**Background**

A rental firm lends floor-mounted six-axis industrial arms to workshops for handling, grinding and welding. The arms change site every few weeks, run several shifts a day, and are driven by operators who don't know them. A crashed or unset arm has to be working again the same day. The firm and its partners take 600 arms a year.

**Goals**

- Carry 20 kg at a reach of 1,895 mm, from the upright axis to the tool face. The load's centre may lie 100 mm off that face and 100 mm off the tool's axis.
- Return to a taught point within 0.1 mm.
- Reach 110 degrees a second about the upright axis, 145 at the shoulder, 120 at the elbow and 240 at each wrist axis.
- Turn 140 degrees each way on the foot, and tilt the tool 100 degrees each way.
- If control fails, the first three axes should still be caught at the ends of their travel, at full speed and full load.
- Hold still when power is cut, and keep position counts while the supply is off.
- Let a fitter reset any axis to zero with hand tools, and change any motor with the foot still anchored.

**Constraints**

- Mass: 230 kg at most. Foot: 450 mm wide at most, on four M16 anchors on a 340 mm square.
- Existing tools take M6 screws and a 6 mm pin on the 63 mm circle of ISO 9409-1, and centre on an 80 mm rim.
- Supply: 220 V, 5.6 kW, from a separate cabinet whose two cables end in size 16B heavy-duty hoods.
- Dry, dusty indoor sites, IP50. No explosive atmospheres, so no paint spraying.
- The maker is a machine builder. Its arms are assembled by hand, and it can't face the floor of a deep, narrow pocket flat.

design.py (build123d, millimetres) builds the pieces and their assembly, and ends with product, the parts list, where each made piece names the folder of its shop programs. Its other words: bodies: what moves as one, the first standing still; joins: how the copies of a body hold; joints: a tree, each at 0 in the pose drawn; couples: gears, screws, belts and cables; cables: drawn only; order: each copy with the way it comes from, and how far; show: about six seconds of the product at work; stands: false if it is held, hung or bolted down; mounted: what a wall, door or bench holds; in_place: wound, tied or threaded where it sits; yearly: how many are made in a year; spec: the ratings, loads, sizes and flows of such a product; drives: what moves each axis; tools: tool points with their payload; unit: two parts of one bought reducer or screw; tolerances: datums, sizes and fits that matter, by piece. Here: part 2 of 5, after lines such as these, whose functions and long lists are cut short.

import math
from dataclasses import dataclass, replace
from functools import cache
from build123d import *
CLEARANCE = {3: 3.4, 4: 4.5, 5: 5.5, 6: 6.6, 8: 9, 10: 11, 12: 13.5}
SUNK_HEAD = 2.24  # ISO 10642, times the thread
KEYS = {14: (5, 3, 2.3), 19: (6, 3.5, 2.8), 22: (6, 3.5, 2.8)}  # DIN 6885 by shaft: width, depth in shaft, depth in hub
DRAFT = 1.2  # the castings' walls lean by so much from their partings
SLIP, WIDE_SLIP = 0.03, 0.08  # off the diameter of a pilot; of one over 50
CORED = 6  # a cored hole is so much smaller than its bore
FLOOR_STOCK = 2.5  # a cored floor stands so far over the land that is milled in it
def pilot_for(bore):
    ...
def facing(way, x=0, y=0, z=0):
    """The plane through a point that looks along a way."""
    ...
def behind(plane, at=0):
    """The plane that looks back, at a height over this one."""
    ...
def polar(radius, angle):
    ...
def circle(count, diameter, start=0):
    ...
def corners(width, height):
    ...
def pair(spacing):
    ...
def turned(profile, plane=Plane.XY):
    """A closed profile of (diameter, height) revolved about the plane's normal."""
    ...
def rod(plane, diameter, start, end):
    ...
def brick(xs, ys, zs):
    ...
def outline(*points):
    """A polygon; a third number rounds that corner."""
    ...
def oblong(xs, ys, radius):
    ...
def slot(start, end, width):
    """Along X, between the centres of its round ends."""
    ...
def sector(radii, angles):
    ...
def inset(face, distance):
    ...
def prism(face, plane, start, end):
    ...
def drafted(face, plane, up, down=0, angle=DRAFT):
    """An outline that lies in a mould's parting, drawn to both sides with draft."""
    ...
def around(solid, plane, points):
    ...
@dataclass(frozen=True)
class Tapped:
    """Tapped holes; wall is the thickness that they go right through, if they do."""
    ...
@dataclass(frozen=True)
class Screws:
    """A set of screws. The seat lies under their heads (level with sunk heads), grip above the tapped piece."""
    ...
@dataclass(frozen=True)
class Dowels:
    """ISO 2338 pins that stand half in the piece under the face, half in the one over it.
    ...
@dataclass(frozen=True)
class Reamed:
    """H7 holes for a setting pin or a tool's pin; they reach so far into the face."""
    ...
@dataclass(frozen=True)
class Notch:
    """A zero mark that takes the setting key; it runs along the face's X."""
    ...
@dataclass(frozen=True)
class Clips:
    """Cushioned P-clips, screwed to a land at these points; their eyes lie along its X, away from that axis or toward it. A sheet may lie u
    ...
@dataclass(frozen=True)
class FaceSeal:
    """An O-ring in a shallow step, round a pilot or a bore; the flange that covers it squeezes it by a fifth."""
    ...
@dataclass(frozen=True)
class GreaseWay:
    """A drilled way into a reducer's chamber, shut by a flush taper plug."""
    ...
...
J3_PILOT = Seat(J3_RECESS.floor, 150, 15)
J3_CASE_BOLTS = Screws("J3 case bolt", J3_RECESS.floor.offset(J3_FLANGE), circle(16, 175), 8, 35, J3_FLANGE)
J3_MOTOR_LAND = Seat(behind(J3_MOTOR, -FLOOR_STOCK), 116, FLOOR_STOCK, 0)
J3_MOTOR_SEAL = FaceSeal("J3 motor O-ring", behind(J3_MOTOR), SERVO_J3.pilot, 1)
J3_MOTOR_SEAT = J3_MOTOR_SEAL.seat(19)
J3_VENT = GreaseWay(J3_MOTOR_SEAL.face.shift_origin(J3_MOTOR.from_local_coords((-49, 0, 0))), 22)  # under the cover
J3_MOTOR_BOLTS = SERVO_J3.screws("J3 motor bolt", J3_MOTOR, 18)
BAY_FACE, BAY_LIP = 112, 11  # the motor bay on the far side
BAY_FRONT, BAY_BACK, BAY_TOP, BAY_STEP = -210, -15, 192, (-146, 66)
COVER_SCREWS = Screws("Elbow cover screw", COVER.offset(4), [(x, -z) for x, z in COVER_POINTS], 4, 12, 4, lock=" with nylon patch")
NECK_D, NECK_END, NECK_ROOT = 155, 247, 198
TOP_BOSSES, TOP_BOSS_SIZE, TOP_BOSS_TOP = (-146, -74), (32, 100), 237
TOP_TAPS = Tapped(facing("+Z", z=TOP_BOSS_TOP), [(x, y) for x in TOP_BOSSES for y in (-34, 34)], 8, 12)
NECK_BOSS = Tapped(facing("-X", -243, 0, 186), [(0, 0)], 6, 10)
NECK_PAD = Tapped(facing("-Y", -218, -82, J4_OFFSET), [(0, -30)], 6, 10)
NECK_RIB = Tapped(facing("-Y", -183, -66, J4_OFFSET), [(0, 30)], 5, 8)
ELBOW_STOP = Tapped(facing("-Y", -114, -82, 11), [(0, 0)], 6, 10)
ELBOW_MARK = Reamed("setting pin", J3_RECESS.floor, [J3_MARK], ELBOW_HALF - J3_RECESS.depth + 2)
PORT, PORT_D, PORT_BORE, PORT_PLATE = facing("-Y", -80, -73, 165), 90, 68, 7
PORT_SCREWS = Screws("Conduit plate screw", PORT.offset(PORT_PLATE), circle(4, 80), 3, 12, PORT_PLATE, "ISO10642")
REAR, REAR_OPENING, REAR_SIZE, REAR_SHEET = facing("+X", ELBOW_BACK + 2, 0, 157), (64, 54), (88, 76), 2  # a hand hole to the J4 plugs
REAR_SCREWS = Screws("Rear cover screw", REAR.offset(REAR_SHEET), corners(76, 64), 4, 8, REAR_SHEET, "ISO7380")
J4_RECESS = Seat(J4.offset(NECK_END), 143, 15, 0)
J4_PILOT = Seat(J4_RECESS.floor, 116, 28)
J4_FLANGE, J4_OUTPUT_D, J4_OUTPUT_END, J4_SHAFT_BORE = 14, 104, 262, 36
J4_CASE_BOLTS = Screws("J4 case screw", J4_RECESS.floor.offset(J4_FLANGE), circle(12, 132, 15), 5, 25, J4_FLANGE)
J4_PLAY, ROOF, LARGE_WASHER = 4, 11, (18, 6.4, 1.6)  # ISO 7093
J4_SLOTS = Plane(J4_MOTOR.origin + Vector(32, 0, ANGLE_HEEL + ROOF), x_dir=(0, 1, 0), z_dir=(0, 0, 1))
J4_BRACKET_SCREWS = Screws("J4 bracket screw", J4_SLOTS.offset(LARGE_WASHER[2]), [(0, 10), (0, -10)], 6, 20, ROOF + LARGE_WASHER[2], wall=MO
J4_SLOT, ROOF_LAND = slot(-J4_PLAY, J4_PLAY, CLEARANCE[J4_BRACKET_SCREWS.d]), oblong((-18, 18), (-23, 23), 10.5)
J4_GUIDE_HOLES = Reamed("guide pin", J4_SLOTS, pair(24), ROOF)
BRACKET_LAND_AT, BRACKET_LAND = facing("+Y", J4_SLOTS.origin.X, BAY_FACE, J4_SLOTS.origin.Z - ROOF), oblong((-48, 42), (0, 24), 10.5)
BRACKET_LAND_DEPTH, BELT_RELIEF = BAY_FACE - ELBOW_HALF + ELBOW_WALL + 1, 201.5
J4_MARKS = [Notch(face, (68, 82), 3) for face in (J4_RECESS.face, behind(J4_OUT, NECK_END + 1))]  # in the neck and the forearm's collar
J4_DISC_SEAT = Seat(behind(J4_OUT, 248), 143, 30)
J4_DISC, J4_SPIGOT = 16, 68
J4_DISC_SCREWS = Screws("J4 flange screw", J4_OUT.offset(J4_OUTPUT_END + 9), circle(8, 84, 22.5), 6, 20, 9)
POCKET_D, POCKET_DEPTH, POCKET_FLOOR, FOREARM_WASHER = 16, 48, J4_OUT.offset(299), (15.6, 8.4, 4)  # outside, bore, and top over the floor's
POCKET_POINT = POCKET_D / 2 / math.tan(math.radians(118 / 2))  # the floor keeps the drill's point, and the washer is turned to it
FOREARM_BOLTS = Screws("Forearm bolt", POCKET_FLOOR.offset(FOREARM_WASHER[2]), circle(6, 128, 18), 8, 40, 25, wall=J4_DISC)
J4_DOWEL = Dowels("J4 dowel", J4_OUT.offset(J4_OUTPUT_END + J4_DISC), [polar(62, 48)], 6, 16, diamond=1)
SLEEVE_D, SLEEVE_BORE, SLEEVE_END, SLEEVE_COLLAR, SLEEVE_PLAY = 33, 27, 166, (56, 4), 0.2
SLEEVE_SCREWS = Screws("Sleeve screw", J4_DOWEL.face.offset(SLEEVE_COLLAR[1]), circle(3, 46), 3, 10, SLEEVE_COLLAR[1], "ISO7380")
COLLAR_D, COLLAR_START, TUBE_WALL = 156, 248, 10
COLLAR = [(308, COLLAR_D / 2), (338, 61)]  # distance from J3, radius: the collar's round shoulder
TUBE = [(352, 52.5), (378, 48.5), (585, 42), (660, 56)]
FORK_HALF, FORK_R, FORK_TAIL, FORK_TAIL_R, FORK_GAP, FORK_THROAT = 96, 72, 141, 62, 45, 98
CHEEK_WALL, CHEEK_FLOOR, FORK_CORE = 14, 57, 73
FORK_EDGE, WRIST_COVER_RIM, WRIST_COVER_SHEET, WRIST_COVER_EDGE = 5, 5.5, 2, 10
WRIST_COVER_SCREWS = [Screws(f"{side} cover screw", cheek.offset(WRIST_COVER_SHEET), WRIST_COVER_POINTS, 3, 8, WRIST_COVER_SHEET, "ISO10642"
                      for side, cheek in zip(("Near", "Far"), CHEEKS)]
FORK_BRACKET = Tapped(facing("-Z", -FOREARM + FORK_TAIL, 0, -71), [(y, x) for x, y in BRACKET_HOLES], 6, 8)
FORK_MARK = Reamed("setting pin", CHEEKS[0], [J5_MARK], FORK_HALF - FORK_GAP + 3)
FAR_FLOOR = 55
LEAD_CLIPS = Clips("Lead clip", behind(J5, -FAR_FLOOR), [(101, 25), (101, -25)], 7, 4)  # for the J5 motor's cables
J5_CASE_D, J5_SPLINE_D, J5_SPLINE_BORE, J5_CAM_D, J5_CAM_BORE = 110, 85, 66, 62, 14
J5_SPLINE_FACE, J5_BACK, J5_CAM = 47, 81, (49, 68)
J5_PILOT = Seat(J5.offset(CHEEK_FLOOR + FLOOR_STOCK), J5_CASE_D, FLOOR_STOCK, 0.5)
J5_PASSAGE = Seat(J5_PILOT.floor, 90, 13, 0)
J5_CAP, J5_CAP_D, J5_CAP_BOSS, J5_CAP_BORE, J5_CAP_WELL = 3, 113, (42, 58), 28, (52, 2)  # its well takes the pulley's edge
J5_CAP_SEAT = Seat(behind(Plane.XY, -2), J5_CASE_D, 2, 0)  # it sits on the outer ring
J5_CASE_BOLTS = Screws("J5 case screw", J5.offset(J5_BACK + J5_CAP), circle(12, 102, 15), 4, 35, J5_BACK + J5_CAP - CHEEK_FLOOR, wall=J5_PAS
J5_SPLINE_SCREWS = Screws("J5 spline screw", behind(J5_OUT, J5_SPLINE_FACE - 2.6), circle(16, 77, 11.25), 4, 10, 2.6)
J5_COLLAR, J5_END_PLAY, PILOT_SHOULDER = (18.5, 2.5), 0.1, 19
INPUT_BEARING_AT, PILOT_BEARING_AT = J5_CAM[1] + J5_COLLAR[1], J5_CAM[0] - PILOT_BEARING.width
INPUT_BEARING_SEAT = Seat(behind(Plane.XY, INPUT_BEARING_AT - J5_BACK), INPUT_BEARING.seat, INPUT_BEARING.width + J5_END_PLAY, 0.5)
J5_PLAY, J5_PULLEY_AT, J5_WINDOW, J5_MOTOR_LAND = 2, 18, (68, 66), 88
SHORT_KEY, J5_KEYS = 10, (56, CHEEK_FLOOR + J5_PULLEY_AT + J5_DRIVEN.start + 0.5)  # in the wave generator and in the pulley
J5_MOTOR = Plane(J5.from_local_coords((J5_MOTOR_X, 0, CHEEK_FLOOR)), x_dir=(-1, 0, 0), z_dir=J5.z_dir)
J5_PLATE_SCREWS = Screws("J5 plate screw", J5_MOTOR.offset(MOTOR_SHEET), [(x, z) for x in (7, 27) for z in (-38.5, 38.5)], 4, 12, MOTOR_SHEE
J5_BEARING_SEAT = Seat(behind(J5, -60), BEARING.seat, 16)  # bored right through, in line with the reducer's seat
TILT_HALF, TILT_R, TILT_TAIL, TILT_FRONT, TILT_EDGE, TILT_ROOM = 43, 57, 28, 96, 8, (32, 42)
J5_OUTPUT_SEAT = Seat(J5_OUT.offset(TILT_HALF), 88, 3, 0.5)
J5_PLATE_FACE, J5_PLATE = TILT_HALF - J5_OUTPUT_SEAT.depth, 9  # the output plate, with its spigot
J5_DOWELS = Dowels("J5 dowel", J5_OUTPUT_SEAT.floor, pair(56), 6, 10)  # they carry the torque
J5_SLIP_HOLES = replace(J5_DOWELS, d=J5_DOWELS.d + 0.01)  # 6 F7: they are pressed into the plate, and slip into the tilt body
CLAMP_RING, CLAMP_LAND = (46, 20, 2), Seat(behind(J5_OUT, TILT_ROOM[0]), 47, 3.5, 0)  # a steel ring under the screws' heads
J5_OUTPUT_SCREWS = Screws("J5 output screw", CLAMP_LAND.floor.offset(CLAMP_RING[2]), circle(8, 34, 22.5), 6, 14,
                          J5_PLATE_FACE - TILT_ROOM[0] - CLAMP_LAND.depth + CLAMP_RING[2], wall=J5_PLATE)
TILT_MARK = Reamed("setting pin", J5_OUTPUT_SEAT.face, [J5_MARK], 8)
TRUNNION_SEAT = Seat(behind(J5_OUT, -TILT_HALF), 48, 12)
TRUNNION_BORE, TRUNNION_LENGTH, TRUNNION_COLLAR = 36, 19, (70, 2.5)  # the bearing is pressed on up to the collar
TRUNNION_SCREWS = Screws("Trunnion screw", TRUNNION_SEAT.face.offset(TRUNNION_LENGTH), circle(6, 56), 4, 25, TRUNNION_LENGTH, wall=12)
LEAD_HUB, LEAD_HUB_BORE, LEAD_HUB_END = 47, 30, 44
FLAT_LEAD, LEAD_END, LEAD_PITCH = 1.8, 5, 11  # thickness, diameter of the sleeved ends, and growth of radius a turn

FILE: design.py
LEAD_GROOVES, LEAD_GROOVE_AT, LEAD_GROOVE_R, LEAD_GROOVE_DEPTH = (233, 53), 12, 15, 4.6
LEAD_CLAMP, LEAD_CLAMP_SHEET = TRUNNION_SEAT.face.offset(LEAD_HUB_END), 2
LEAD_CLAMP_SCREWS = Screws("Lead clamp screw", LEAD_CLAMP.offset(LEAD_CLAMP_SHEET), circle(2, 38.5, LEAD_GROOVES[1] + 45), 3, 8, LEAD_CLAMP_SHEET, "ISO7380")
GUIDE, GUIDE_WALL, GUIDE_HEIGHT, GUIDE_R, GUIDE_END, GUIDE_DRAFT = behind(J5, -72), 2.5, 23.5, 53, 89, 0.8
GUIDE_WALLS, GUIDE_HORN, GUIDE_REST = ((48, 292), (333, 368)), (20, 88), (-55, 0)  # the second wall curls out to its socket: radius and angle
SOCKET_CLIPS = Clips("Socket clip", GUIDE.offset(GUIDE_WALL), [(81, -44), (81, 44)], 12, 4, True, GUIDE_WALL)  # for the sockets on those leads

J6_PLATE = 10
J6_MOTOR = Plane(J6.offset(TILT_FRONT).origin, x_dir=(0, 1, 0), z_dir=J6.z_dir)
J6_SEAL = FaceSeal("J6 O-ring", J6.offset(TILT_FRONT + J6_PLATE), SERVO_J6.pilot, 1)
J6_MOTOR_SEAL = replace(J6_SEAL, name="J6 motor O-ring", face=behind(J6_MOTOR))
J6_PLATE_SCREWS = Screws("J6 plate screw", J6.offset(TILT_FRONT + 5), [(y, z) for y in (-28, 0, 28) for z in (-50.5, 50.5)], 5, 14, 5)
J6_DOWELS = Dowels("J6 dowel", J6.offset(TILT_FRONT), [(14, 50.5), (-14, -50.5)], 4, 12)  # one is round and one a diamond pin
J6_ROUND_DOWEL, J6_DIAMOND_PIN = replace(J6_DOWELS, points=J6_DOWELS.points[:1]), replace(J6_DOWELS, name="J6 diamond pin", points=J6_DOWELS.points[1:], diamond=-1)
J6_MOTOR_SCREWS = SERVO_J6.screws("J6 motor screw", J6_MOTOR, 14, J6_PLATE)
J6_FLANGE_D, J6_FLANGE, J6_BODY_D, J6_OUTPUT_D, J6_OUTPUT_END = 84, 7, 66, 52, 148
J6_CASE_BOLTS = Screws("J6 case screw", J6_SEAL.face.offset(J6_FLANGE), circle(16, 76, 11.25), 3, 14, J6_FLANGE, wall=J6_PLATE)
J6_CAM_D, J6_OPENING = 42, 44  # the wave generator, and its way in through the case
J6_CAM_SCREW = Screws("J6 cam screw", J6_MOTOR.offset(SERVO_J6.shaft_length + 3), [(0, 0)], 5, 12, 3)
J6_ACCESS = GreaseWay(J6.offset(J6_OUTPUT_END + 4), 22)  # the way to that screw
DRUM, DRUM_BORE, DRUM_START, FLANGE_BORE = 80, 69, 118, 16
FLANGE_SCREWS = Screws("Tool flange screw", J6.offset(WRIST - 5.5), circle(8, 32, 22.5), 5, 20, WRIST - 5.5 - J6_OUTPUT_END)
FLANGE_DOWEL = Dowels("Tool flange dowel", J6.offset(J6_OUTPUT_END), [(21, 0)], 4, 12, diamond=-1)
# The tool's face has the 63 circle, the 6 H7 pin hole and the 80 h8 rim of ISO 9409-1-63; tools centre on that rim or in the 16 bore.
TOOL_FACE, TOOL_CIRCLE = Plane.XY.offset(WRIST - J6_OUTPUT_END), circle(8, 63, 22.5)
TOOL_PIN, TOOL_HOLES = Reamed("tool pin", TOOL_FACE, TOOL_CIRCLE[:1], 8, 6), Tapped(TOOL_FACE, TOOL_CIRCLE[1:], 6, 9)
DRUM_MARK = Notch(Plane((-DRUM / 2, 0, 0), x_dir=(0, 0, 1), z_dir=(-1, 0, 0)), (DRUM_START - J6_OUTPUT_END - 4, 0), 2)
PLATE_MARK = Notch(Plane.XY.offset(J6_PLATE), (-TILT_HALF - 6, -TILT_HALF), J6_PLATE + 0.5)


# ================================================================ castings: a skin, less a room, less what is machined

def blend(builder, piece, radius, keep=lambda middle: True):
    """Adds a piece to a casting, with a fillet where the two meet."""
    before = builder.part
    joined = before.fuse(piece).clean()
    seams = [edge for edge in new_edges(before, piece, combined=joined) if keep(edge @ 0.5)]
    add(joined.fillet(radius, seams), mode=Mode.REPLACE)


def post_outline(xs, wall=0):
    """The post's plan at its foot; its flanks lie where the pads do at the ends of J1."""
    angle = math.radians(180 - J1_ENDS[1])
    pad = J1_STOP_SIZE[1] / 2 + PAD_THICK - (J1_PAD_HEIGHT - BOX_TOP) * math.tan(math.radians(DRAFT))
    half = lambda x: x * math.tan(angle) - (pad + wall) / math.cos(angle)
    return outline(*[(x, side * half(x), 6) for x, side in zip((*xs, *xs[::-1]), (-1, -1, 1, 1))])


@cache
def base_skin():
    parting = Plane.XY.offset(BASE_PARTING)
    with BuildPart() as skin:
        with BuildSketch(Plane.XZ.rotated((0, 0, 180))) as flare:
            with BuildLine():
                ThreePointArc(*PEDESTAL)
                Polyline(PEDESTAL[-1], (0, PEDESTAL_TOP), (0, SOLE_TOP), (SOLE / 2, SOLE_TOP), (SOLE / 2, PLATE_TOP), PEDESTAL[0])
            make_face()
            for corner, radius in ((PEDESTAL[0], 10), (PEDESTAL[-1], 5)):
                fillet(flare.vertices().sort_by_distance(corner)[0], radius)
        revolve(axis=Axis.Z)
        with BuildPart(mode=Mode.PRIVATE) as box:
            add(drafted(oblong((40, BOX_BACK + 20), (-BOX_HALF, BOX_HALF), 2), parting, BOX_TOP - BASE_PARTING))
            split(bisect_by=PANEL, keep=Keep.BOTTOM)
            fillet(box.edges().group_by(Axis.Z)[-1].filter_by(Axis.X), 12)
        blend(skin, box.part, 7, lambda middle: middle.Z > PLATE_TOP)
        with BuildSketch(mode=Mode.PRIVATE) as plate:
            RectangleRounded(PLATE, PLATE, FOOT_R)
            with PolarLocations(PLATE_WAIST / 2 + PLATE_WAIST_R, 4):
                Circle(PLATE_WAIST_R, mode=Mode.SUBTRACT)
        add(drafted(plate.face(), parting, PLATE_TOP - BASE_PARTING, BASE_PARTING - SOLE_TOP))
        add(drafted(oblong((-SOLE / 2, SOLE / 2), (-SOLE / 2, SOLE / 2), FOOT_R), Plane.XY.offset(SOLE_TOP), 0, SOLE_TOP))
        add(around(drafted(Face(Wire.make_circle(FOOT_R)), Plane.XY, FOOT_TOP - BASE_PARTING, BASE_PARTING), parting, corners(FOOT_SQUARE, FOOT_SQUARE)))
        with BuildPart(mode=Mode.PRIVATE) as post:
            add(brick((0, BOX_BACK), (-BOX_HALF, BOX_HALF), (0, POST[1])))
            add(drafted(oblong(POST_CAP[0], (-BOX_HALF, BOX_HALF), 6), Plane.XY.offset(POST[1]), POST_CAP[1] - POST[1] + 1))
            add(drafted(post_outline(POST[0]), Plane.XY.offset(BOX_TOP - 1), POST_CAP[1] - BOX_TOP + 1), mode=Mode.INTERSECT)
        blend(skin, post.part, 6)
        add(drafted(oblong((HATCH_X - 61, HATCH_X + 61), (BOX_HALF - 14, HATCH_FACE + 5), 4), parting,
                    HATCH_Z + 50 - BASE_PARTING))  # boss for the battery hatch
    return skin.part


@cache
def base_room():
    half, low, high = BOX_MOUTH
    with BuildPart() as room:
        with BuildSketch(Plane.XZ) as flare:
            with BuildLine():
                inner = [(r - PEDESTAL_WALL, z) for r, z in ((PEDESTAL[0][0] - 3, PLATE_TOP), PEDESTAL[1], (127, DECK - FLOOR_STOCK))]
                ThreePointArc(*inner)
                Polyline(inner[-1], (0, inner[-1][1]), (0, 0), (FLOOR_OPENING / 2, 0), (FLOOR_OPENING / 2, PLATE_TOP), inner[0])
            make_face()
            fillet([flare.vertices().sort_by_distance(corner)[0] for corner in inner[::2]], 6)
        revolve(axis=Axis.Z)
        rib = prism(outline((FLOOR_OPENING / 2 + 4, 20), (170, 20), (170, DECK), (BASE_RIB_TOP / 2, DECK)), Plane.XZ, -BASE_RIB / 2, BASE_RIB / 2)
        add([Rot(0, 0, angle) * rib for angle in BASE_RIBS], mode=Mode.SUBTRACT)
        duct = BOX_HALF - BOX_WALL - 2
        add(prism(oblong((-duct, duct), (BASE_PARTING + BOX_WALL, high), 8), Plane.YZ, 80, BOX_BACK - 16))
        add(prism(oblong((-half, half), (low, high - 1), 4), Plane.YZ, BOX_BACK - 20, BOX_BACK))
        add(prism(post_outline((POST[0][0] + 26, POST[0][1] - 18), 18), Plane.XY, high - 1, POST[1] - 8))
        add(turned([(0, FLOOR_STOCK), (EARTH_BOSS, FLOOR_STOCK), (EARTH_BOSS + 4, -8), (0, -8)], EARTH), mode=Mode.SUBTRACT)
        add(HARNESS_CLIP.bosses(EARTH_BOSS, 25, FLOOR_STOCK), mode=Mode.SUBTRACT)
    return room.part


def make_base():
    with BuildPart() as base:
        add(base_skin())
        add(base_room(), mode=Mode.SUBTRACT)
        add([J1_FOOT_SEAT.room(), TUBE_SEAT.room(), DECK_LAND.room(), FLOOR_SEAT.room(), *J1_OUTPUT_BOLTS.passages(), *J1_DOWEL.rooms()], mode=Mode.SUBTRACT)
        riser = Plane((*polar(INLET_RISER, INLET_ANGLE), INLET_HEIGHT))
        add([J1_FOOT_SEAL.step.room(), J1_INLET.room(), rod(riser, INLET_RISER_D, 0, 15)], mode=Mode.SUBTRACT)
        for holes in (EARTH_SCREW.tapped, HARNESS_CLIP.screws.tapped):
            add([rod(holes.face, EARTH_LAND, 0, FLOOR_STOCK), *holes.rooms()], mode=Mode.SUBTRACT)
        add([prism(HATCH_LAND, HATCH, 0, 6), prism(HATCH_OPENING, HATCH, -HATCH_WALL, 0)], mode=Mode.SUBTRACT)
        with Locations(Plane.XY.offset(FOOT_TOP)):
            with Locations(*ANCHORS):
                Hole(ANCHOR_D / 2, FOOT_TOP)
            with Locations(*FLOOR_PINS):
                Hole(FLOOR_PIN_D / 2, FOOT_TOP)
        add(PANEL_SCREWS.tapped.rooms() + HATCH_SCREWS.tapped.rooms() + FLOOR_SCREWS.tapped.rooms() + POST_MARK.rooms(), mode=Mode.SUBTRACT)
    return base.part


@cache
def turret_skin():
    side = facing("-Y")
    with BuildPart() as skin:
        with BuildSketch(Plane.XZ):
            add(outline((0, TURRET_FOOT), (J1_FLANGE_D / 2, TURRET_FOOT), (J1_FLANGE_D / 2, RIM_FOOT - 3, 3), (RIM_D / 2, RIM_FOOT + 1, 7),
                        (RIM_D / 2, RIM_TOP - 1, 7), (DRUM_D / 2, RIM_TOP + 2, 3), (DRUM_D / 2, DRUM_TOP, 8), (0, DRUM_TOP + 4)))
        revolve(axis=Axis.Z)
        add(prism(outline((WEB_BACK, DRUM_LOW + 4, 4), (170, DRUM_LOW), (170, 360), (WEB_BACK, 360)), Plane.YZ, -170, 170), mode=Mode.SUBTRACT)
        for x, _ in LUGS:
            bar = oblong((x - LUG_SIZE / 2 - 2, x + LUG_SIZE / 2 + 2), (LUG_HEIGHT - LUG_SIZE / 2 - 2, LUG_HEIGHT + LUG_SIZE / 2 + 2), 6)
            blend(skin, drafted(bar, side, LUG_REACH, LUG_REACH), 2)
        with BuildPart():
            add(drafted(outline((TOWER_X[0], 314), (TOWER_X[1], 314), (TOWER_X[1], TOWER_TOP, 26), (TOWER_X[0], TOWER_TOP)), side, WEB_FRONT, WEB_FRONT))
            fillet([edge for face in faces().filter_by(Plane.XZ) for edge in face.edges() if edge.center().X > 0 and edge.center().Z > 320], 5)
        with BuildPart():
            add(drafted(outline(*WEB), side, WEB_FRONT, WEB_BACK))
            fillet([edge for face in faces().filter_by(Plane.XZ) for edge in face.edges() if edge.center().X < -120], 5)
        blend(skin, turned([(0, RING_BACK), (178, RING_BACK), (238, -16), (RING_D, -2), (RING_D + 0.6, 0), (RING_D - 1, RING_FACE, 1.5), (0, RING_FACE)], J2), 4,
              lambda middle: middle.Y > WEB_BACK - 1)
        # the J1 motor's seat, its pinion's housing and the rib under J2
        half, end = SERVO_J1.frame / 2 + 1, GEAR_CENTRES + SERVO_J1.frame / 2
        plan = outline((-half - 3.5, 0), (half + 3.5, 0), (half, end, 20), (-half, end, 20))
        add(prism(plan, J1, 290, 350) & drafted(oblong((-90, 90), (304, J1_MOTOR_PAD + J1_MOTOR_STOCK), 6), side, 0, end))
        add(drafted(oblong((-42, 42), (253, 312), 12), side, 0, 143))
        add(drafted(outline((-114, 316), (-94, 316), (-94, 424), (-114, 424)), side, 0, 74) & prism(outline((0, 300), (74, 300), (74, 330), (20, 424), (0, 424)),
            Plane.YZ, -120, -90))
        add(prism(outline((-LID_SIZE[0] / 2 - 2, 0), *((x, y, 5) for x, y in ((-LID_SIZE[0] / 2 - 1, -28), (LID_SIZE[0] / 2 + 1, -28))), (LID_SIZE[0] / 2 + 2, 0),
                          *((x, y, 5) for x, y in ((LID_SIZE[0] / 2 + 1, 28), (-LID_SIZE[0] / 2 - 1, 28)))), LID, -20, 0))
        # zero-mark lug, lands for the J2 stops and the gland, and the clamp pad
        add(drafted(outline((-J2_AHEAD - 16, 620), (-J2_AHEAD + 16, 620), (-J2_AHEAD + 6, MARK_LUG[0], 5), (-J2_AHEAD - 6, MARK_LUG[0], 5)), side, RING_FACE))
        add([drafted(J2_STOP_LAND, stop.offset(J2_STOP_FOOT - RING_FACE), RING_FACE, 8) for stop in J2_STOPS])
        add([drafted(outline(*BUTTRESS), side, RING_FACE, 8), rod(TOWER_GLAND.face, 68, -6, 0)])
        add(drafted(oblong((-14, 19), (-10, 10), 4), TOWER_PAD_HOLES.face.offset(-1), 6, angle=5))
    return skin.part


@cache
def turret_room():
    boss = GEAR_FOOT + GEAR_HUB - FLOOR_STOCK
    inner = WEB_FRONT - TOWER_WALL
    with BuildPart() as room:
        with BuildSketch(Plane.XZ):
            add(outline((0, TURRET_FOOT), (97, TURRET_FOOT), (97, 256, 8), (116, 282, 8), (116, CHAMBER_ROOF, 8), (58, CHAMBER_ROOF, 4), (54, boss, 3), (24, boss),
                        (24, 340), (0, 340)))
        revolve(axis=Axis.Z)
        add(prism(oblong((TOWER_X[0] + 12, TOWER_X[1] - 10), (336, TOWER_TOP - 10), 16), facing("-Y"), -inner, inner))
        add(prism(oblong(*[(-size / 2, size / 2) for size in LID_OPENING], 12), LID, -20, 0))
        add(rod(TOWER_GLAND.face, 44, -14, 0))
    return room.part


@cache
def ring_room():
    floor, bore = J2.to_local_coords(J2_MOTOR_SEAT.floor.origin).Z, J2_MOTOR_SEAT.d - CORED
    return turned([(0, RING_FACE), (240, RING_FACE), (240, 17), (184, 17), (184, -1), (160, -1), (150, floor), (bore, floor), (bore, RING_BACK), (0, RING_BACK)], J2)


def stop_head(play=0):
    """The J1 stop's plan at its head, about J1; with play, that of its pocket in the rim."""
    (start, end), middle, (length, width, _) = STOP_HEAD_ANGLES, J1_STOP.origin.X, J1_STOP_SIZE
    with BuildSketch() as head:
        SlotArc(Edge.make_circle(STOP_HEAD_R, start_angle=start, end_angle=end), STOP_HEAD[0] + 2 * play)
        add(oblong((middle - length / 2, middle + length / 2), (-width / 2 - play, width / 2 + play), POCKET_EDGE if play else STOP_EDGE))
        fillet([vertices().sort_by_distance((-STOP_HEAD_R - STOP_HEAD[0] / 2, side * width / 2))[0] for side in (1, -1)], POCKET_EDGE)
    return head.face()

def make_turret():
    with BuildPart() as turret:
        add(turret_skin())
        add([turret_room(), ring_room()], mode=Mode.SUBTRACT)
        seats = J1_PILOT, J1_BOSS_LAND, J1_BEARING_SEAT, J1_RELIEF, J1_SEAL_SEAT, J1_PASSAGE, J1_MOTOR_SEAT, PINION_WELL, J2_RECESS, J2_PILOT, J2_MOTOR_SEAT, TOWER_GLAND
        add([seat.room() for seat in seats], mode=Mode.SUBTRACT)
        add([feature.room() for feature in (J1_MOTOR_SEAL.step, J2_MOTOR_SEAL.step, J1_VENT, J2_VENT)], mode=Mode.SUBTRACT)
        add([prism(stop_head(STOP_HEAD_PLAY), J1_STOP_DOWELS.face, -STOP_HEAD[1], 0), prism(J1_MOTOR_LAND, J1_MOTOR_SEAL.face, 0, J1_MOTOR_STOCK)], mode=Mode.SUBTRACT)
        for stop in J2_STOPS:
            add([prism(J2_STOP_POCKET, stop, 0, J2_STOP_FOOT), *stop_bolts(stop).tapped.rooms()], mode=Mode.SUBTRACT)
        add(prism(MARK_RELIEF, J2, -5, MARK_LUG[1]), mode=Mode.SUBTRACT)
        add(MARK_HOLE.rooms() + RIM_MARK.rooms() + J1_STOP_DOWELS.rooms(), mode=Mode.SUBTRACT)
        add(around(turned([(0, 2), (GLAND_LAND, 2), (GLAND_LAND, 0), (SIGNAL_GLAND, 0), (SIGNAL_GLAND, -TOWER_BACK_WALL), (0, -TOWER_BACK_WALL)]), TOWER_BACK,
                   SIGNAL_GLANDS), mode=Mode.SUBTRACT)
        screwed = J1_CASE_BOLTS, J1_MOTOR_BOLTS, J1_STOP_BOLTS, J2_CASE_BOLTS, J2_MOTOR_BOLTS, LID_SCREWS
        for holes in (*(screws.tapped for screws in screwed), *LUG_HOLES, TOWER_PAD_HOLES, DRUM_HOLE):
            add(holes.rooms(), mode=Mode.SUBTRACT)
    return turret.part


def stop_bolts(stop):
    return replace(J2_STOP_BOLTS, seat=stop.offset(J2_STOP_BOLTS.grip))


def bow(wall=0):
    """All that lies behind the upper arm's outer face."""
    # the face falls to both sides from a faint ridge at the parting
    with BuildPart() as wheel:
        with BuildSketch():
            with BuildLine():
                crown = [(x, BOW_R - wall - fall) for x, fall in BOW_CROWN]
                ThreePointArc(*crown)
                Polyline(crown[-1], (crown[-1][0], 0), (0, 0))
                mirror(about=Plane.YZ)
            make_face()
        revolve(axis=Axis.X)
    return Pos(0, BOW_APEX[0] + BOW_R, BOW_APEX[1]) * wheel.part


def beam(wall, span):
    """The upper arm's bowed beam, or the room inside a wall over a span along it."""
    inner = Edge.make_three_point_arc(*[(0, y, z) for y, z in INNER_FACE])
    reach, lean = inner.radius + wall, 120 * math.tan(math.radians(DRAFT))
    with BuildPart() as part:
        with BuildSketch(Plane.XZ):
            with BuildLine():
                right, left = [[(side * (x - wall), z) for x, z in FLANK] for side in (1, -1)]
                ThreePointArc(*right)
                ThreePointArc(*left)
                Line(right[0], left[0])
                Line(right[-1], left[-1])
            make_face()
        extrude(amount=260)
        add(bow(wall), mode=Mode.INTERSECT)
        add(turned([(0, -120), (2 * (reach + lean), -120), (2 * reach, 0), (2 * (reach + lean), 120), (0, 120)], facing("+X", *inner.arc_center)),
            mode=Mode.SUBTRACT)
        fillet([edge for edge in part.edges() if edge.length > 500 and abs(edge.center().X) > 20], ARM_EDGE - wall)
        if wall:
            add(brick((-120, 120), (-260, 0), span), mode=Mode.INTERSECT)
    return part.part


def bracket_boss(z, top):
    """A bracket on the upper arm's outer face, with the blend round its foot."""
    x, half = BRACKET_SIZE[0] / 2, BRACKET_SIZE[1] / 2
    with BuildPart() as boss:
        add(bow() & brick((0, x + 5), (-top, 34 - top), (z - half - 6, z + half + 6)))
        blend(boss, prism(outline((0, -half), (x, 1 - half, 9), (x, half - 1, 9), (0, half)), facing("-Y", z=z), top - 31, top), 3, lambda middle: middle.X > 1)
        mirror(about=Plane.YZ)
    return boss.part


def striker(finger, buttress, web):
    """A finger that meets the stops. Its buttress spreads the blow to the beam's flanks, and its web carries it into the hub."""
    ((left, right), span, tip), (start, wall, half), (face, end) = finger, buttress, web
    near, far = sorted(span, key=lambda z: abs(z - end))
    way, back = math.copysign(1, far - near), -wall - 6
    side = outline((back, end), (-face, end), (-face, near, 8), (-tip, near + 2 * way, 4), (-tip, far - 2 * way, 4), (14 - wall, far, 20), (back, far + 20 * way))
    plan = outline((left, 0), (left, -start, 12), (-half, -wall), (-half, back), (half, back), (half, -wall), (right, -start, 12), (right, 0))
    with BuildPart() as part:
        add(drafted(side, Plane.YZ, half + 1, half + 1))
        add(prism(plan, Plane.XY, 0, UPPER_ARM), mode=Mode.INTERSECT)
    return part.part


@cache
def arm_skin():
    with BuildPart() as skin:
        add([rod(J2_OUT, SHOULDER_D, SHOULDER_FACE, 260), rod(J3_OUT, HUB_D, HUB_FACE, 260)])
        add(bow(), mode=Mode.INTERSECT)
        add(beam(0, None))
        for z, top, _ in BRACKETS:
            add(bracket_boss(z, top))
        add([striker(J2_FINGER, J2_BUTTRESS, J2_WEB), striker(J3_FINGER, J3_BUTTRESS, J3_WEB)])
    return skin.part


def hub_rooms():
    flare = 2 * math.tan(math.radians(HUB_FLARE))
    return [turned([(0, floor + FLOOR_STOCK), (bore, floor + FLOOR_STOCK, 4), (bore + flare * (245 - floor), 245), (0, 253)], axis)
            for axis, bore, floor in ((J2_OUT, SHOULDER_BORE, SHOULDER_FLOOR), (J3_OUT, HUB_BORE, HUB_FLOOR))]


@cache
def arm_room():
    """Between the hubs."""
    with BuildPart() as room:
        add(beam(ARM_WALL, (62, 678)))
        (width, depth), (shoulder, elbow) = THROAT_SIZE, hub_rooms()
        add([prism(oblong((-width / 2, width / 2), (0, depth), depth / 2 - 1), THROAT, -THROAT_LENGTH, 30), shoulder])
        blend(room, elbow, THROAT_LIP, lambda middle: middle.Y < THROAT.origin.Y + depth / 3)
    return room.part


def bracket_notches(z, floors):
    """Centres and floors of the two notches that give a bracket its waist."""
    return [(facing("-Y", 0, -floor, z + side * (BRACKET_WAIST + BRACKET_NOTCH) / 2)) for side, floor in zip((1, -1), floors)]


def make_upper_arm():
    with BuildPart() as arm:
        add(arm_skin())
        add(arm_room(), mode=Mode.SUBTRACT)
        add([seat.room() for seat in (J2_HUB_SEAT, J3_HUB_SEAT, J2_HUB_FLOOR, J3_HUB_FLOOR, *(seal.step for seal in HUB_SEALS))], mode=Mode.SUBTRACT)
        for bolts, dowel, mark in zip((J2_HUB_BOLTS, J3_HUB_BOLTS), (J2_DOWEL, J3_DOWEL), FINGER_MARKS):
            add(bolts.passages() + dowel.rooms() + mark.rooms(), mode=Mode.SUBTRACT)
        add([rod(notch, BRACKET_NOTCH, 0, 30) for z, _, floors in BRACKETS for notch in bracket_notches(z, floors)], mode=Mode.SUBTRACT)
        add(around(rod(Plane.XY, TIE_HOLE_D, *TIE_HOLE_SPAN[::2]), J2_OUT, TIE_HOLES), mode=Mode.SUBTRACT)
        for holes in (*GREASE_PORTS, *BRACKET_TAPS, J3_PAD_HOLES, ARM_EARTH_SCREW.tapped):
            add(holes.rooms(), mode=Mode.SUBTRACT)
    return arm.part


def pad_screws(pad):
    return replace(PAD_SCREWS, seat=pad.offset(PAD_GRIP))


@cache
def bay_outline():
    """The motor bay seen along J3, at the parting."""
    with BuildSketch() as sketch:
        add(outline((BAY_FRONT, BAY_TOP, 20), (BAY_FRONT, BAY_STEP[1], 16), BAY_STEP, (-146, 42, 14), (-70, -28), (BAY_BACK, -28), (BAY_BACK, BAY_TOP, 20)))
        Circle(BARREL_D / 2)
        for near in ((BAY_BACK, 98), (-99, 0), BAY_STEP):
            fillet(sketch.vertices().sort_by_distance(near)[0], 7)
    return sketch.face()


def top_chamfers(wall=0):
    out, top = ELBOW_HALF + 10, ELBOW_TOP - 1.4 * wall
    return [prism(outline((side * (ELBOW_HALF - ELBOW_CHAMFER - 10), top + 10), (side * out, top + 10), (side * out, top - ELBOW_CHAMFER - 10)), Plane.YZ, -260, 20)
            for side in (1, -1)]


def j3_lug(end):
    """The lug that the finger's front pad (0) or back pad (1) meets at that end of J3, seen along it."""
    side = 2 * end - 1
    return Rot(0, 0, J3_ENDS[end]) * outline(*[(J3_FINGER[0][end] + side * (PAD_THICK + back), -out) for out, back in J3_LUGS[end]])


@cache
def elbow_skin():
    side = facing("-Y")
    with BuildPart() as skin:
        add(drafted(outline(*ELBOW), side, ELBOW_HALF))
        add(top_chamfers(), mode=Mode.SUBTRACT)
        fillet([edge for edge in skin.edges() if edge.center().Y < -1], ELBOW_EDGE)
        mirror(about=Plane.XZ)
        add(prism(outline((-148, -60), (-148, -6), (-60, 12), (-60, -80)), side, ELBOW_HALF - J3_RECESS.depth, 70), mode=Mode.SUBTRACT)
        add(drafted(Face(Wire.make_circle(BARREL_D / 2)), side, ELBOW_HALF - J3_RECESS.depth))
        add(drafted(bay_outline(), side, 0, BAY_FACE))
        blend(skin, turned([(0, NECK_END), (NECK_D, NECK_END, 1), (NECK_D, NECK_ROOT + 2), (0, NECK_ROOT - 8)], J4), 5,
              lambda middle: middle.X < ELBOW_FRONT + 0.5 and middle.Y < 40 and abs(middle.Z - J4_OFFSET) > 60)
        blend(skin, drafted(Face(Wire.make_circle(PORT_D / 2 + 1.5)), PORT.offset(-73), 73), 3)
        for x in TOP_BOSSES:
            half, end = TOP_BOSS_SIZE[0] / 2, TOP_BOSS_SIZE[1] / 2
            blend(skin, prism(outline((x - half - 1, 0), (x - half, -end, 15), (x + half, -end, 15), (x + half + 1, 0), (x + half, end, 15), (x - half, end, 15)),
                              Plane.XY, ELBOW_TOP - 20, TOP_BOSS_TOP), 3)
        for half, end in ((9, 243), (13, 229)):
            add(prism(outline((-half, 168), (half, 168), (half, 186 + half, half - 0.5), (-half, 186 + half, half - 0.5)), Plane.YZ, -end, ELBOW_FRONT + 3))
        half, rise = REAR_SIZE[0] / 2 + 1, REAR_SIZE[1] / 2 + 1
        add(prism(outline((-half, -rise, 7), (0, -rise - 1), (half, -rise, 7), (half, rise, 7), (0, rise + 1), (-half, rise, 7)), REAR, -8, 0))
        blend(skin, drafted(oblong((-234, -202), (J4_OFFSET - 41, J4_OFFSET + 39), 12), side, 82), 2)
        blend(skin, drafted(oblong((-6, 6), (-36, 36), 5.5), NECK_RIB.face.offset(-5), 5), 2)
        add(drafted(j3_lug(0), side.offset(40), 42))
        add(drafted(j3_lug(1), side, 82, 20))
        add(drafted(oblong((J3_MARK[0] - 10, J3_MARK[0] + 10), (J3_MARK[1] - 10, -90), 9), side, ELBOW_HALF - J3_RECESS.depth))
        for radii, angles, height in (((137, 144), (134, 158), 3), ((94, 111), (105, 135), 4)):  # arrow and zero mark
            blend(skin, prism(sector(radii, angles), side, ELBOW_HALF - 1, ELBOW_HALF + height), 2)
    return skin.part


def j3_core():
    floor = J3.to_local_coords(J3_MOTOR_SEAT.floor.origin).Z
    return turned([(0, floor), (138, floor), (145, 32), (143, 70), (0, 70)], J3)


@cache
def elbow_room():
    side, inner, land = facing("-Y"), ELBOW_HALF - ELBOW_WALL, J3_MOTOR_LAND.face.origin.Y
    with BuildPart() as room:
        add(prism(inset(outline(*ELBOW), ELBOW_WALL + 1), side, -inner, inner))
        add(top_chamfers(ELBOW_WALL), mode=Mode.SUBTRACT)
        barrel = turned([(0, -land), (BARREL_D, -land), *zip((BARREL_D, BARREL_COLLAR_D), BARREL_COLLAR_SLOPE), (BARREL_COLLAR_D, 70), (0, 70)], J3)
        add([barrel, prism(oblong((-160, -60), (-80, 12), 6), side, 35, 70)], mode=Mode.SUBTRACT)
        add(prism(inset(bay_outline(), BAY_LIP + 2.4), side, -BAY_FACE, -land))
        add([rod(J3, J3_MOTOR_SEAT.d - CORED, -land - 1, 30), j3_core()])
        add([rod(J4, J4_PILOT.d - CORED, NECK_ROOT - 3, NECK_END), rod(PORT, PORT_BORE, -30, 0),
             prism(oblong(*[(-size / 2, size / 2) for size in REAR_OPENING], 6), REAR, -20, 0)])
        add(prism(outline((30, 61), (80, 80.5), (80, 100), (30, 100)), Plane.YZ, -192, -168))  # the J4 belt's way
        add(prism(oblong((-BELT_RELIEF, -180), (82, 168), 6), side, -BAY_FACE, -inner))
        add(prism(oblong((-36, 28), (-8, FLOOR_STOCK), 2), BRACKET_LAND_AT, 1 - BRACKET_LAND_DEPTH, 0), mode=Mode.SUBTRACT)
    return room.part


def make_elbow_housing():
    with BuildPart() as elbow:
        add(elbow_skin())
        add(elbow_room(), mode=Mode.SUBTRACT)
        add([J3_RELIEF.room(), *(seat.room() for seat in (J3_PILOT, J3_MOTOR_LAND, J3_MOTOR_SEAL.step, J3_MOTOR_SEAT, J3_VENT, J4_RECESS, J4_PILOT))],
            mode=Mode.SUBTRACT)
        add([prism(BRACKET_LAND, BRACKET_LAND_AT, -BRACKET_LAND_DEPTH, 0), prism(ROOF_LAND, J4_SLOTS, 0, 5)], mode=Mode.SUBTRACT)
        add(around(prism(J4_SLOT, Plane.XY, -ROOF, 0), J4_SLOTS, J4_BRACKET_SCREWS.points), mode=Mode.SUBTRACT)
        add([J4_MARKS[0].room(), *ELBOW_MARK.rooms(), *J4_GUIDE_HOLES.rooms()], mode=Mode.SUBTRACT)
        screwed = J3_CASE_BOLTS, J3_MOTOR_BOLTS, J4_CASE_BOLTS, COVER_SCREWS, PORT_SCREWS, REAR_SCREWS
        for holes in (*(screws.tapped for screws in screwed), TOP_TAPS, NECK_BOSS, NECK_PAD, NECK_RIB, ELBOW_STOP):
            add(holes.rooms(), mode=Mode.SUBTRACT)
    return elbow.part


@cache
def cheek_outline(wall=0):
    """The fork seen along J5, or a line so far inside its edge."""
    front, tail = FORK_R - wall, FORK_TAIL_R - wall
    lean = 90 - math.degrees(math.asin((front - tail) / FORK_TAIL))
    a, b = Vector(polar(front, lean)), Vector(polar(tail, lean)) + Vector(FORK_TAIL, 0)
    with BuildSketch() as sketch:
        with BuildLine():
            ThreePointArc(a, (-front, 0), (a.X, -a.Y))
            Line((a.X, -a.Y), (b.X, -b.Y))
            ThreePointArc((b.X, -b.Y), (FORK_TAIL + tail, 0), b)
            Line(b, a)
        make_face()
    return sketch.face()


def cheek_part(xs, radius):
    """A length of the room in a cheek, clear of its cast wall, with round corners where it is cut off."""
    with BuildSketch() as sketch:
        add(cheek_outline(CHEEK_WALL + 1.5))
        add(oblong(xs, (-FORK_R, FORK_R), 1), mode=Mode.INTERSECT)
        fillet([vertex for vertex in vertices() if min(abs(vertex.X - x) for x in xs) < 0.01], radius)
    return sketch.face()


def j5_motor_land():
    return cheek_part((J5_MOTOR_LAND, FORK_TAIL + FORK_TAIL_R), 10.5)


@cache
def forearm_skin():
    lean = 80 * math.tan(math.radians(DRAFT))
    with BuildPart() as skin:
        add(prism(cheek_outline(), J5, -FORK_HALF, FORK_HALF))
        fillet([edge for edge in skin.edges() if abs(edge.center().Y) > FORK_HALF - 1], FORK_EDGE)
        add(drafted(oblong((-FOREARM - 120, -FOREARM + FORK_THROAT + lean), (-FORK_GAP - lean, FORK_GAP + lean), 8), Plane.XY.offset(80), 0, 80), mode=Mode.SUBTRACT)
        add(drafted(oblong((-FOREARM - 120, -FOREARM + FORK_THROAT + lean), (-FORK_GAP - lean, FORK_GAP + lean), 8), Plane.XY.offset(-80), 80), mode=Mode.SUBTRACT)
        with BuildPart(mode=Mode.PRIVATE) as shaft:
            with BuildSketch() as profile:
                with BuildLine():
                    shoulder, tube = [[(-x, r) for x, r in points] for points in (COLLAR, TUBE)]
                    Polyline((tube[-1][0], 0), (-COLLAR_START, 0), (-COLLAR_START, COLLAR_D / 2), shoulder[0])
                    TangentArc(*shoulder, tangent=(-1, 0))
                    ThreePointArc(shoulder[1], *tube[:2])
                    Polyline(*tube[1:], (tube[-1][0], 0))
                make_face()
                for corner, radius in ((shoulder[1], 15), (tube[2], 120)):
                    fillet(profile.vertices().sort_by_distance(corner)[0], radius)
            revolve(axis=Axis.X)
        blend(skin, shaft.part, 6)
        with BuildSketch(FORK_BRACKET.face) as bracket:
            RectangleRounded(*BRACKET_SIZE[::-1], 9)
            with Locations(*pair(BRACKET_WAIST + BRACKET_NOTCH)):
                Circle(BRACKET_NOTCH / 2, mode=Mode.SUBTRACT)
        add(Solid.extrude_taper(bracket.sketch.face().moved(Pos(0, 0, 14)), (0, 0, -14), DRAFT))
    return skin.part


def fork_core():
    return rod(J5, FORK_CORE, -62, 62)


@cache
def forearm_room():
    cheek, wall = cheek_outline(CHEEK_WALL), FORK_THROAT + 10
    with BuildPart() as room:
        add([prism(cheek, J5, CHEEK_FLOOR + FLOOR_STOCK, FORK_HALF), prism(cheek, J5, -FORK_HALF, -FAR_FLOOR)])
        add([rod(J5_BEARING_SEAT.face, 100, -8, 0), *SOCKET_CLIPS.bosses(10, 20, more=[GUIDE_REST])], mode=Mode.SUBTRACT)
        add(prism(cheek, J5, -56, FORK_GAP - 1) & prism(oblong((wall, 220), (-80, 80), 1), J5, -60, 60))
        add(prism(oblong(*[(-size / 2, size / 2) for size in J5_WINDOW], 4), J5_MOTOR, -20, 5))
        add(fork_core())
        bore = [(2 * (r - TUBE_WALL), x) for x, r in TUBE[1:3]]
        add(turned([(0, COLLAR_START), (137, COLLAR_START), (137, 275), (96, 275), (96, 318), *bore, (84, 640), (84, 664), (0, 664)], J4_OUT))
    return room.part


def make_forearm():
    with BuildPart() as forearm:
        add(forearm_skin())
        add(forearm_room(), mode=Mode.SUBTRACT)
        add(prism(j5_motor_land(), J5, CHEEK_FLOOR, FORK_HALF), mode=Mode.SUBTRACT)
        add([seat.room() for seat in (J4_DISC_SEAT, J5_PILOT, J5_PASSAGE, J5_BEARING_SEAT, J4_MARKS[1])], mode=Mode.SUBTRACT)
        add(around(turned([(0, -POCKET_POINT), (POCKET_D, 0), (POCKET_D, POCKET_DEPTH), (0, POCKET_DEPTH)]), POCKET_FLOOR, FOREARM_BOLTS.points), mode=Mode.SUBTRACT)
        add(FOREARM_BOLTS.passages() + J4_DOWEL.rooms() + FORK_MARK.rooms(), mode=Mode.SUBTRACT)
        screwed = J5_CASE_BOLTS, J5_PLATE_SCREWS, *WRIST_COVER_SCREWS, LEAD_CLIPS.screws, SOCKET_CLIPS.screws
        for holes in (*(screws.tapped for screws in screwed), FORK_BRACKET):
            add(holes.rooms(), mode=Mode.SUBTRACT)
    return forearm.part


def tilt_outline(half, tail):
    with BuildSketch() as sketch:
        with BuildLine():
            Polyline((tail, half), (-TILT_FRONT, half), (-TILT_FRONT, -half), (tail, -half))
            ThreePointArc((tail, -half), (tail + half, 0), (tail, half))
        make_face()
    return sketch.face()


@cache
def tilt_skin():
    with BuildPart() as skin:
        add(prism(tilt_outline(TILT_R, TILT_TAIL), J5_OUT, -TILT_HALF, TILT_HALF))
        fillet([edge for edge in skin.edges() if abs(edge.center().Y) > TILT_HALF - 1 and edge.center().X > 1 - TILT_FRONT], TILT_EDGE)
    return skin.part


@cache
def tilt_room():
    with BuildPart() as room:
        add(prism(tilt_outline(TILT_ROOM[1], TILT_TAIL + 4), J5_OUT, -TILT_ROOM[0], TILT_ROOM[0]))
        fillet([edge for edge in room.edges() if abs(edge.center().Y) > TILT_ROOM[0] - 1 and edge.center().X > 1 - TILT_FRONT], 4)
        add(rod(TRUNNION_SEAT.face, TRUNNION_SEAT.d - CORED, -14, 0))
    return room.part


def make_tilt_body():
    with BuildPart() as body:
        add(tilt_skin())
        add(tilt_room(), mode=Mode.SUBTRACT)
        add([seat.room() for seat in (J5_OUTPUT_SEAT, TRUNNION_SEAT, CLAMP_LAND)], mode=Mode.SUBTRACT)
        add(J5_OUTPUT_SCREWS.passages() + J5_SLIP_HOLES.rooms() + J6_DOWELS.rooms() + TILT_MARK.rooms(), mode=Mode.SUBTRACT)
        add(TRUNNION_SCREWS.tapped.rooms() + J6_PLATE_SCREWS.tapped.rooms(), mode=Mode.SUBTRACT)
    return body.part


# ================================================================ turned pieces: (diameter, height) along the outside and along the bore

def revolved(outside, bore):
    return turned([*outside, *bore[::-1]])


def keyway(shaft, start, end):
    width, _, depth = KEYS[shaft]
    return brick((0, shaft / 2 + depth), (-width / 2, width / 2), (start, end))


def cable_tube_profile():
    foot, top, seat = -TUBE_SEAT.depth, TUBE_TOP - TUBE_SEAT.face.origin.Z, TUBE_D + TUBE_PRESS
    return [(seat, foot, 1), (seat, 0), (TUBE_COLLAR, 0), (TUBE_COLLAR, 6), (TUBE_D, 6), (TUBE_D, top, 1)], [(TUBE_BORE, foot, 1), (TUBE_BORE, top, 1)]


def make_cable_tube():
    with BuildPart() as tube:
        add(revolved(*cable_tube_profile()))
    return tube.part

def tooth_gaps(teeth, start, end):
    """The gaps of a 20 degree involute gear, the first on the X axis."""
    pitch = MODULE * teeth / 2
    base, root, tip = pitch * math.cos(math.radians(20)), pitch - 1.25 * MODULE, pitch + 1.05 * MODULE
    involute = lambda r: math.sqrt(max(r * r - base * base, 0)) / base - math.acos(min(base / r, 1))
    half = lambda r: math.degrees((math.pi * MODULE + 2 * BACKLASH) / (4 * pitch) + involute(r) - involute(pitch))
    foot = root + 0.45 * MODULE
    flank = [polar(r, half(r)) for r in (foot + (tip - foot) * k / 5 for k in range(6))]
    with BuildSketch() as gap:
        with BuildLine() as side:
            Spline(flank)
            TangentArc((root, 0), flank[0], tangent=(0, 1))
            Line(flank[-1], (tip + 1, 0))
            mirror(side.line, about=Plane.XZ)
        make_face()
    cutter = prism(gap.face(), Plane.XY, start, end)
    return [Rot(0, 0, 360 * k / teeth) * cutter for k in range(teeth)]


def centre_gear_profile(stock=0):
    tip, top = MODULE * (GEAR_TEETH + 2), GEAR_HUB + GEAR_BEARING.width
    outside = [(tip, 0, 0.5), (tip, GEAR_WIDTH, 0.5), (GEAR_BEARING.bore + 5, GEAR_WIDTH, 1), (GEAR_BEARING.bore + 5, GEAR_HUB),
               (GEAR_BEARING.journal + stock, GEAR_HUB), (GEAR_BEARING.journal + stock, top, 0.8)]
    return outside, [(GEAR_SPIGOT - stock, 0, 0.6), (GEAR_SPIGOT - stock, 4), (GEAR_BORE, 4), (GEAR_BORE, top, 0.6)]


def make_centre_gear():
    with BuildPart() as gear:
        add(revolved(*centre_gear_profile()))
        add(tooth_gaps(GEAR_TEETH, 0, GEAR_WIDTH), mode=Mode.SUBTRACT)
        add(GEAR_SCREWS.seen_from(J1.offset(GEAR_FOOT)).passages(sunk=GEAR_WIDTH - GEAR_SCREWS.grip), mode=Mode.SUBTRACT)
    return gear.part


def pinion_profile(stock=0):
    tip, neck, bore = MODULE * (PINION_TEETH + 2), PINION_LENGTH - PINION_WIDTH, SERVO_J1.shaft - stock
    return [(PINION_HUB, 0, 0.8), (PINION_HUB, neck, 0.8), (tip, neck, 0.5), (tip, PINION_LENGTH, 0.5)], [(bore, 0, 0.6), (bore, PINION_LENGTH, 0.6)]


def make_pinion():
    with BuildPart() as pinion:
        add(revolved(*pinion_profile()))
        add(tooth_gaps(PINION_TEETH, PINION_LENGTH - PINION_WIDTH, PINION_LENGTH), mode=Mode.SUBTRACT)
        add(keyway(SERVO_J1.shaft, 0, PINION_LENGTH), mode=Mode.SUBTRACT)
    return pinion.part


def pinion_washer_profile():
    bore = CLEARANCE[PINION_SCREW.d]
    return [(WASHER_D, 0, 0.4), (WASHER_D, WASHER_THICK, 0.8)], [(bore, 0), (bore, WASHER_THICK, (SUNK_HEAD * PINION_SCREW.d - bore) / 2)]


def make_pinion_washer():
    with BuildPart() as washer:
        add(revolved(*pinion_washer_profile()))
    return washer.part


def forearm_washer_profile():
    (d, bore, top), nose = FOREARM_WASHER, CLEARANCE[FOREARM_BOLTS.d] + 0.4
    rim, foot = (POCKET_POINT * (across / POCKET_D - 1) for across in (d, nose))
    return [(nose, foot), (d, rim), (d, top, 0.3)], [(bore, foot), (bore, top, 0.4)]


def make_forearm_washer():
    with BuildPart() as washer:
        add(revolved(*forearm_washer_profile()))
    return washer.part


def conduit_plate_profile():
    return [(PORT_D, 0), (PORT_D, PORT_PLATE, 0.8)], [(GLAND_HOLE, 0, 0.5), (GLAND_HOLE, PORT_PLATE, 0.5)]


def make_conduit_plate():
    with BuildPart() as plate:
        add(revolved(*conduit_plate_profile()))
        add(PORT_SCREWS.seen_from(PORT).passages(), mode=Mode.SUBTRACT)
    return plate.part


def pulley_profile(pulley):
    low, high = pulley.toothed
    rim = round(pulley.tip_d + 2 * PULLEY_RIM)
    body = [(pulley.tip_d, low), (pulley.tip_d, high), (rim, high), (rim, PULLEY_LENGTH)] if pulley.far_flange else [(rim, PULLEY_HUB), (rim, low),
        (pulley.tip_d, low), (pulley.tip_d, high)]
    outside = [(pulley.hub, pulley.start, 0.5), (pulley.hub, PULLEY_HUB), *body] if pulley.hub else [(*body[0], 0.3), *body[1:]]
    return outside, [(pulley.bore, pulley.start, 0.5), (pulley.bore, PULLEY_LENGTH, 0.5)]


def set_screw_hole(pulley):
    """It bears on the key, or on the hollow shaft's flat; where there is no hub, it goes in through a groove."""
    tip = pulley.bore / 2 + (KEYS[pulley.bore][0] - KEYS[pulley.bore][1] if pulley.bore in KEYS else -1)
    mouth, height = (pulley.hub / 2, (pulley.start + PULLEY_HUB) / 2) if pulley.hub else (pulley.tip_d / 2, sum(pulley.toothed) / 2)
    return Tapped(facing("+X", mouth, 0, height), [(0, 0)], SET_SCREW, 0, mouth - tip + 0.5), tip


def toothed_pulley(pulley):
    with BuildPart() as part:
        add(revolved(*pulley_profile(pulley)))
        with BuildSketch(Plane.XY.offset(pulley.toothed[0])):
            with PolarLocations(pulley.tip_d / 2 - GROOVE_DEPTH + 3, pulley.teeth):
                SlotOverall(6, GROOVE_WIDTH)
        extrude(amount=pulley.toothed[1] - pulley.toothed[0], mode=Mode.SUBTRACT)
        if pulley.bore in KEYS:
            add(keyway(pulley.bore, pulley.start, PULLEY_LENGTH), mode=Mode.SUBTRACT)
        add(set_screw_hole(pulley)[0].rooms(), mode=Mode.SUBTRACT)
    return part.part


def make_j4_motor_pulley():
    return toothed_pulley(J4_DRIVER)


def make_j4_input_pulley():
    return toothed_pulley(J4_DRIVEN)


def make_j5_motor_pulley():
    return toothed_pulley(J5_DRIVER)


def make_j5_input_pulley():
    return toothed_pulley(J5_DRIVEN)


def j4_flange_profile():
    rim, spigot = pilot_for(J4_DISC_SEAT.d), J4_SPIGOT - SLIP
    return [(spigot, -3, 0.5), (spigot, 0), (rim, 0, 0.5), (rim, J4_DISC, 1)], [(SLEEVE_D, -3, 0.5), (SLEEVE_D, J4_DISC, 0.8)]


def make_j4_flange():
    own = J4_OUT.offset(J4_OUTPUT_END)
    with BuildPart() as flange:
        add(revolved(*j4_flange_profile()))
        add(J4_DISC_SCREWS.seen_from(own).passages(sunk=J4_DISC - J4_DISC_SCREWS.grip) + FOREARM_BOLTS.seen_from(own).tapped.rooms(), mode=Mode.SUBTRACT)
        add(J4_DOWEL.seen_from(own).rooms() + SLEEVE_SCREWS.seen_from(own).tapped.rooms(), mode=Mode.SUBTRACT)
    return flange.part


def cable_sleeve_profile():
    end, d = SLEEVE_END - J4_OUTPUT_END - J4_DISC, SLEEVE_D - SLEEVE_PLAY
    outside = [(d, end, 0.8), (d, 0), (SLEEVE_COLLAR[0], 0), (*SLEEVE_COLLAR, 0.8)]
    return outside, [(SLEEVE_BORE, end, 1), (SLEEVE_BORE, SLEEVE_COLLAR[1], 2)]


def make_cable_sleeve():
    with BuildPart() as sleeve:
        add(revolved(*cable_sleeve_profile()))
        add(SLEEVE_SCREWS.seen_from(J4_DOWEL.face).passages(), mode=Mode.SUBTRACT)
    return sleeve.part


def j5_output_plate_profile():
    rim, spigot, step = pilot_for(J5_OUTPUT_SEAT.d), pilot_for(J5_SPLINE_BORE), J5_SPLINE_FACE - J5_PLATE_FACE
    shoulder = PILOT_BEARING_AT - J5_END_PLAY - J5_PLATE_FACE
    outside = [(rim, 0, 0.4), (rim, step, 0.4), (spigot, step), (spigot, J5_PLATE, 0.4)]
    return outside, [(PILOT_SHOULDER, 0, 0.3), (PILOT_SHOULDER, shoulder), (PILOT_BEARING.seat, shoulder), (PILOT_BEARING.seat, J5_PLATE, 0.3)]


def make_j5_output_plate():
    own = J5_OUTPUT_SEAT.floor
    with BuildPart() as plate:
        add(revolved(*j5_output_plate_profile()))
        add(J5_SPLINE_SCREWS.seen_from(own).passages(sunk=J5_SPLINE_FACE - J5_PLATE_FACE - J5_SPLINE_SCREWS.grip), mode=Mode.SUBTRACT)
        add(J5_OUTPUT_SCREWS.seen_from(own).tapped.rooms() + J5_DOWELS.seen_from(own).rooms(), mode=Mode.SUBTRACT)
    return plate.part


def j5_input_cap_profile():
    foot, lip, (well, depth) = INPUT_BEARING_AT - J5_BACK, -J5_CAP_SEAT.depth, J5_CAP_WELL
    outside = [(J5_CAP_BOSS[0], foot), (J5_CAP_BOSS[1], lip), (J5_CAP_D, lip, 0.3), (J5_CAP_D, J5_CAP, 0.5)]
    return outside, [(J5_CAP_BORE, foot), (J5_CAP_BORE, J5_CAP - depth, 0.3), (well, J5_CAP - depth), (well, J5_CAP, 0.3)]


def make_j5_input_cap():
    with BuildPart() as cap:
        add(revolved(*j5_input_cap_profile()))
        with BuildSketch(J5_CAP_SEAT.face):
            Circle(J5_CAP_SEAT.d / 2)
            Circle(J5_CAP_BOSS[1] / 2, mode=Mode.SUBTRACT)
        extrude(amount=-J5_CAP_SEAT.depth, mode=Mode.SUBTRACT)
        add([INPUT_BEARING_SEAT.room(), *J5_CASE_BOLTS.seen_from(J5.offset(J5_BACK)).passages()], mode=Mode.SUBTRACT)
    return cap.part


def j5_input_shaft_profile(stock=0):
    pulley, collar, lead = CHEEK_FLOOR + J5_PULLEY_AT, J5_COLLAR[0], 0.5 + stock / 2
    step = pulley + J5_DRIVEN.start - stock / 2
    pilot, cam, journal, end = (d + stock for d in (PILOT_BEARING.journal, pilot_for(J5_CAM_BORE), INPUT_BEARING.journal, pilot_for(J5_DRIVEN.bore)))
    return [(pilot, PILOT_BEARING_AT, lead), (pilot, J5_CAM[0]), (cam, J5_CAM[0], 0.3), (cam, J5_CAM[1]), (collar, J5_CAM[1]), (collar, INPUT_BEARING_AT),
            (journal, INPUT_BEARING_AT), (journal, step - 0.5), (end, step), (end, pulley + PULLEY_LENGTH, lead)], []


def j5_key_seats():
    """The plane of their floors, and the centres of each one's ends along the shaft."""
    width, depth, _ = KEYS[J5_CAM_BORE]
    return Plane((J5_CAM_BORE / 2 - depth, 0, 0), x_dir=(0, 0, 1), z_dir=(1, 0, 0)), [(at + width / 2, at + SHORT_KEY - width / 2) for at in J5_KEYS]


def make_j5_input_shaft():
    (outside, _), (floor, spans), (width, depth, _) = j5_input_shaft_profile(), j5_key_seats(), KEYS[J5_CAM_BORE]
    with BuildPart() as shaft:
        add(turned([(0, outside[0][1]), *outside, (0, outside[-1][1])]))
        add([prism(slot(*span, width), floor, 0, depth) for span in spans], mode=Mode.SUBTRACT)
    return shaft.part


def trunnion_profile():
    spigot, (collar, thick) = pilot_for(TRUNNION_SEAT.d), TRUNNION_COLLAR
    outside = [(spigot, -5, 0.6), (spigot, 0), (BEARING.journal, 0, 0.8), (BEARING.journal, TRUNNION_LENGTH - thick), (collar, TRUNNION_LENGTH - thick),
               (collar, TRUNNION_LENGTH, 0.5), (LEAD_HUB, TRUNNION_LENGTH), (LEAD_HUB, LEAD_HUB_END, 0.5)]
    return outside, [(TRUNNION_BORE, -5, 1), (TRUNNION_BORE, 4), (LEAD_HUB_BORE, 12), (LEAD_HUB_BORE, LEAD_HUB_END, 0.5)]


def lead_grooves():
    """Each leads from the hub's bore out to its rim along an arc."""
    with BuildSketch() as groove:
        SlotArc(Edge.make_circle(LEAD_GROOVE_R, Plane((LEAD_GROOVE_AT, 0, 0)), -135, 10), LEAD_END)
    return [Rot(0, 0, angle) * groove.face() for angle in LEAD_GROOVES]


def make_trunnion():
    own = TRUNNION_SEAT.face
    with BuildPart() as trunnion:
        add(revolved(*trunnion_profile()))
        add([prism(groove, Plane.XY.offset(LEAD_HUB_END), -LEAD_GROOVE_DEPTH, 0) for groove in lead_grooves()], mode=Mode.SUBTRACT)
        add(TRUNNION_SCREWS.seen_from(own).passages() + LEAD_CLAMP_SCREWS.seen_from(own).tapped.rooms(), mode=Mode.SUBTRACT)
    return trunnion.part
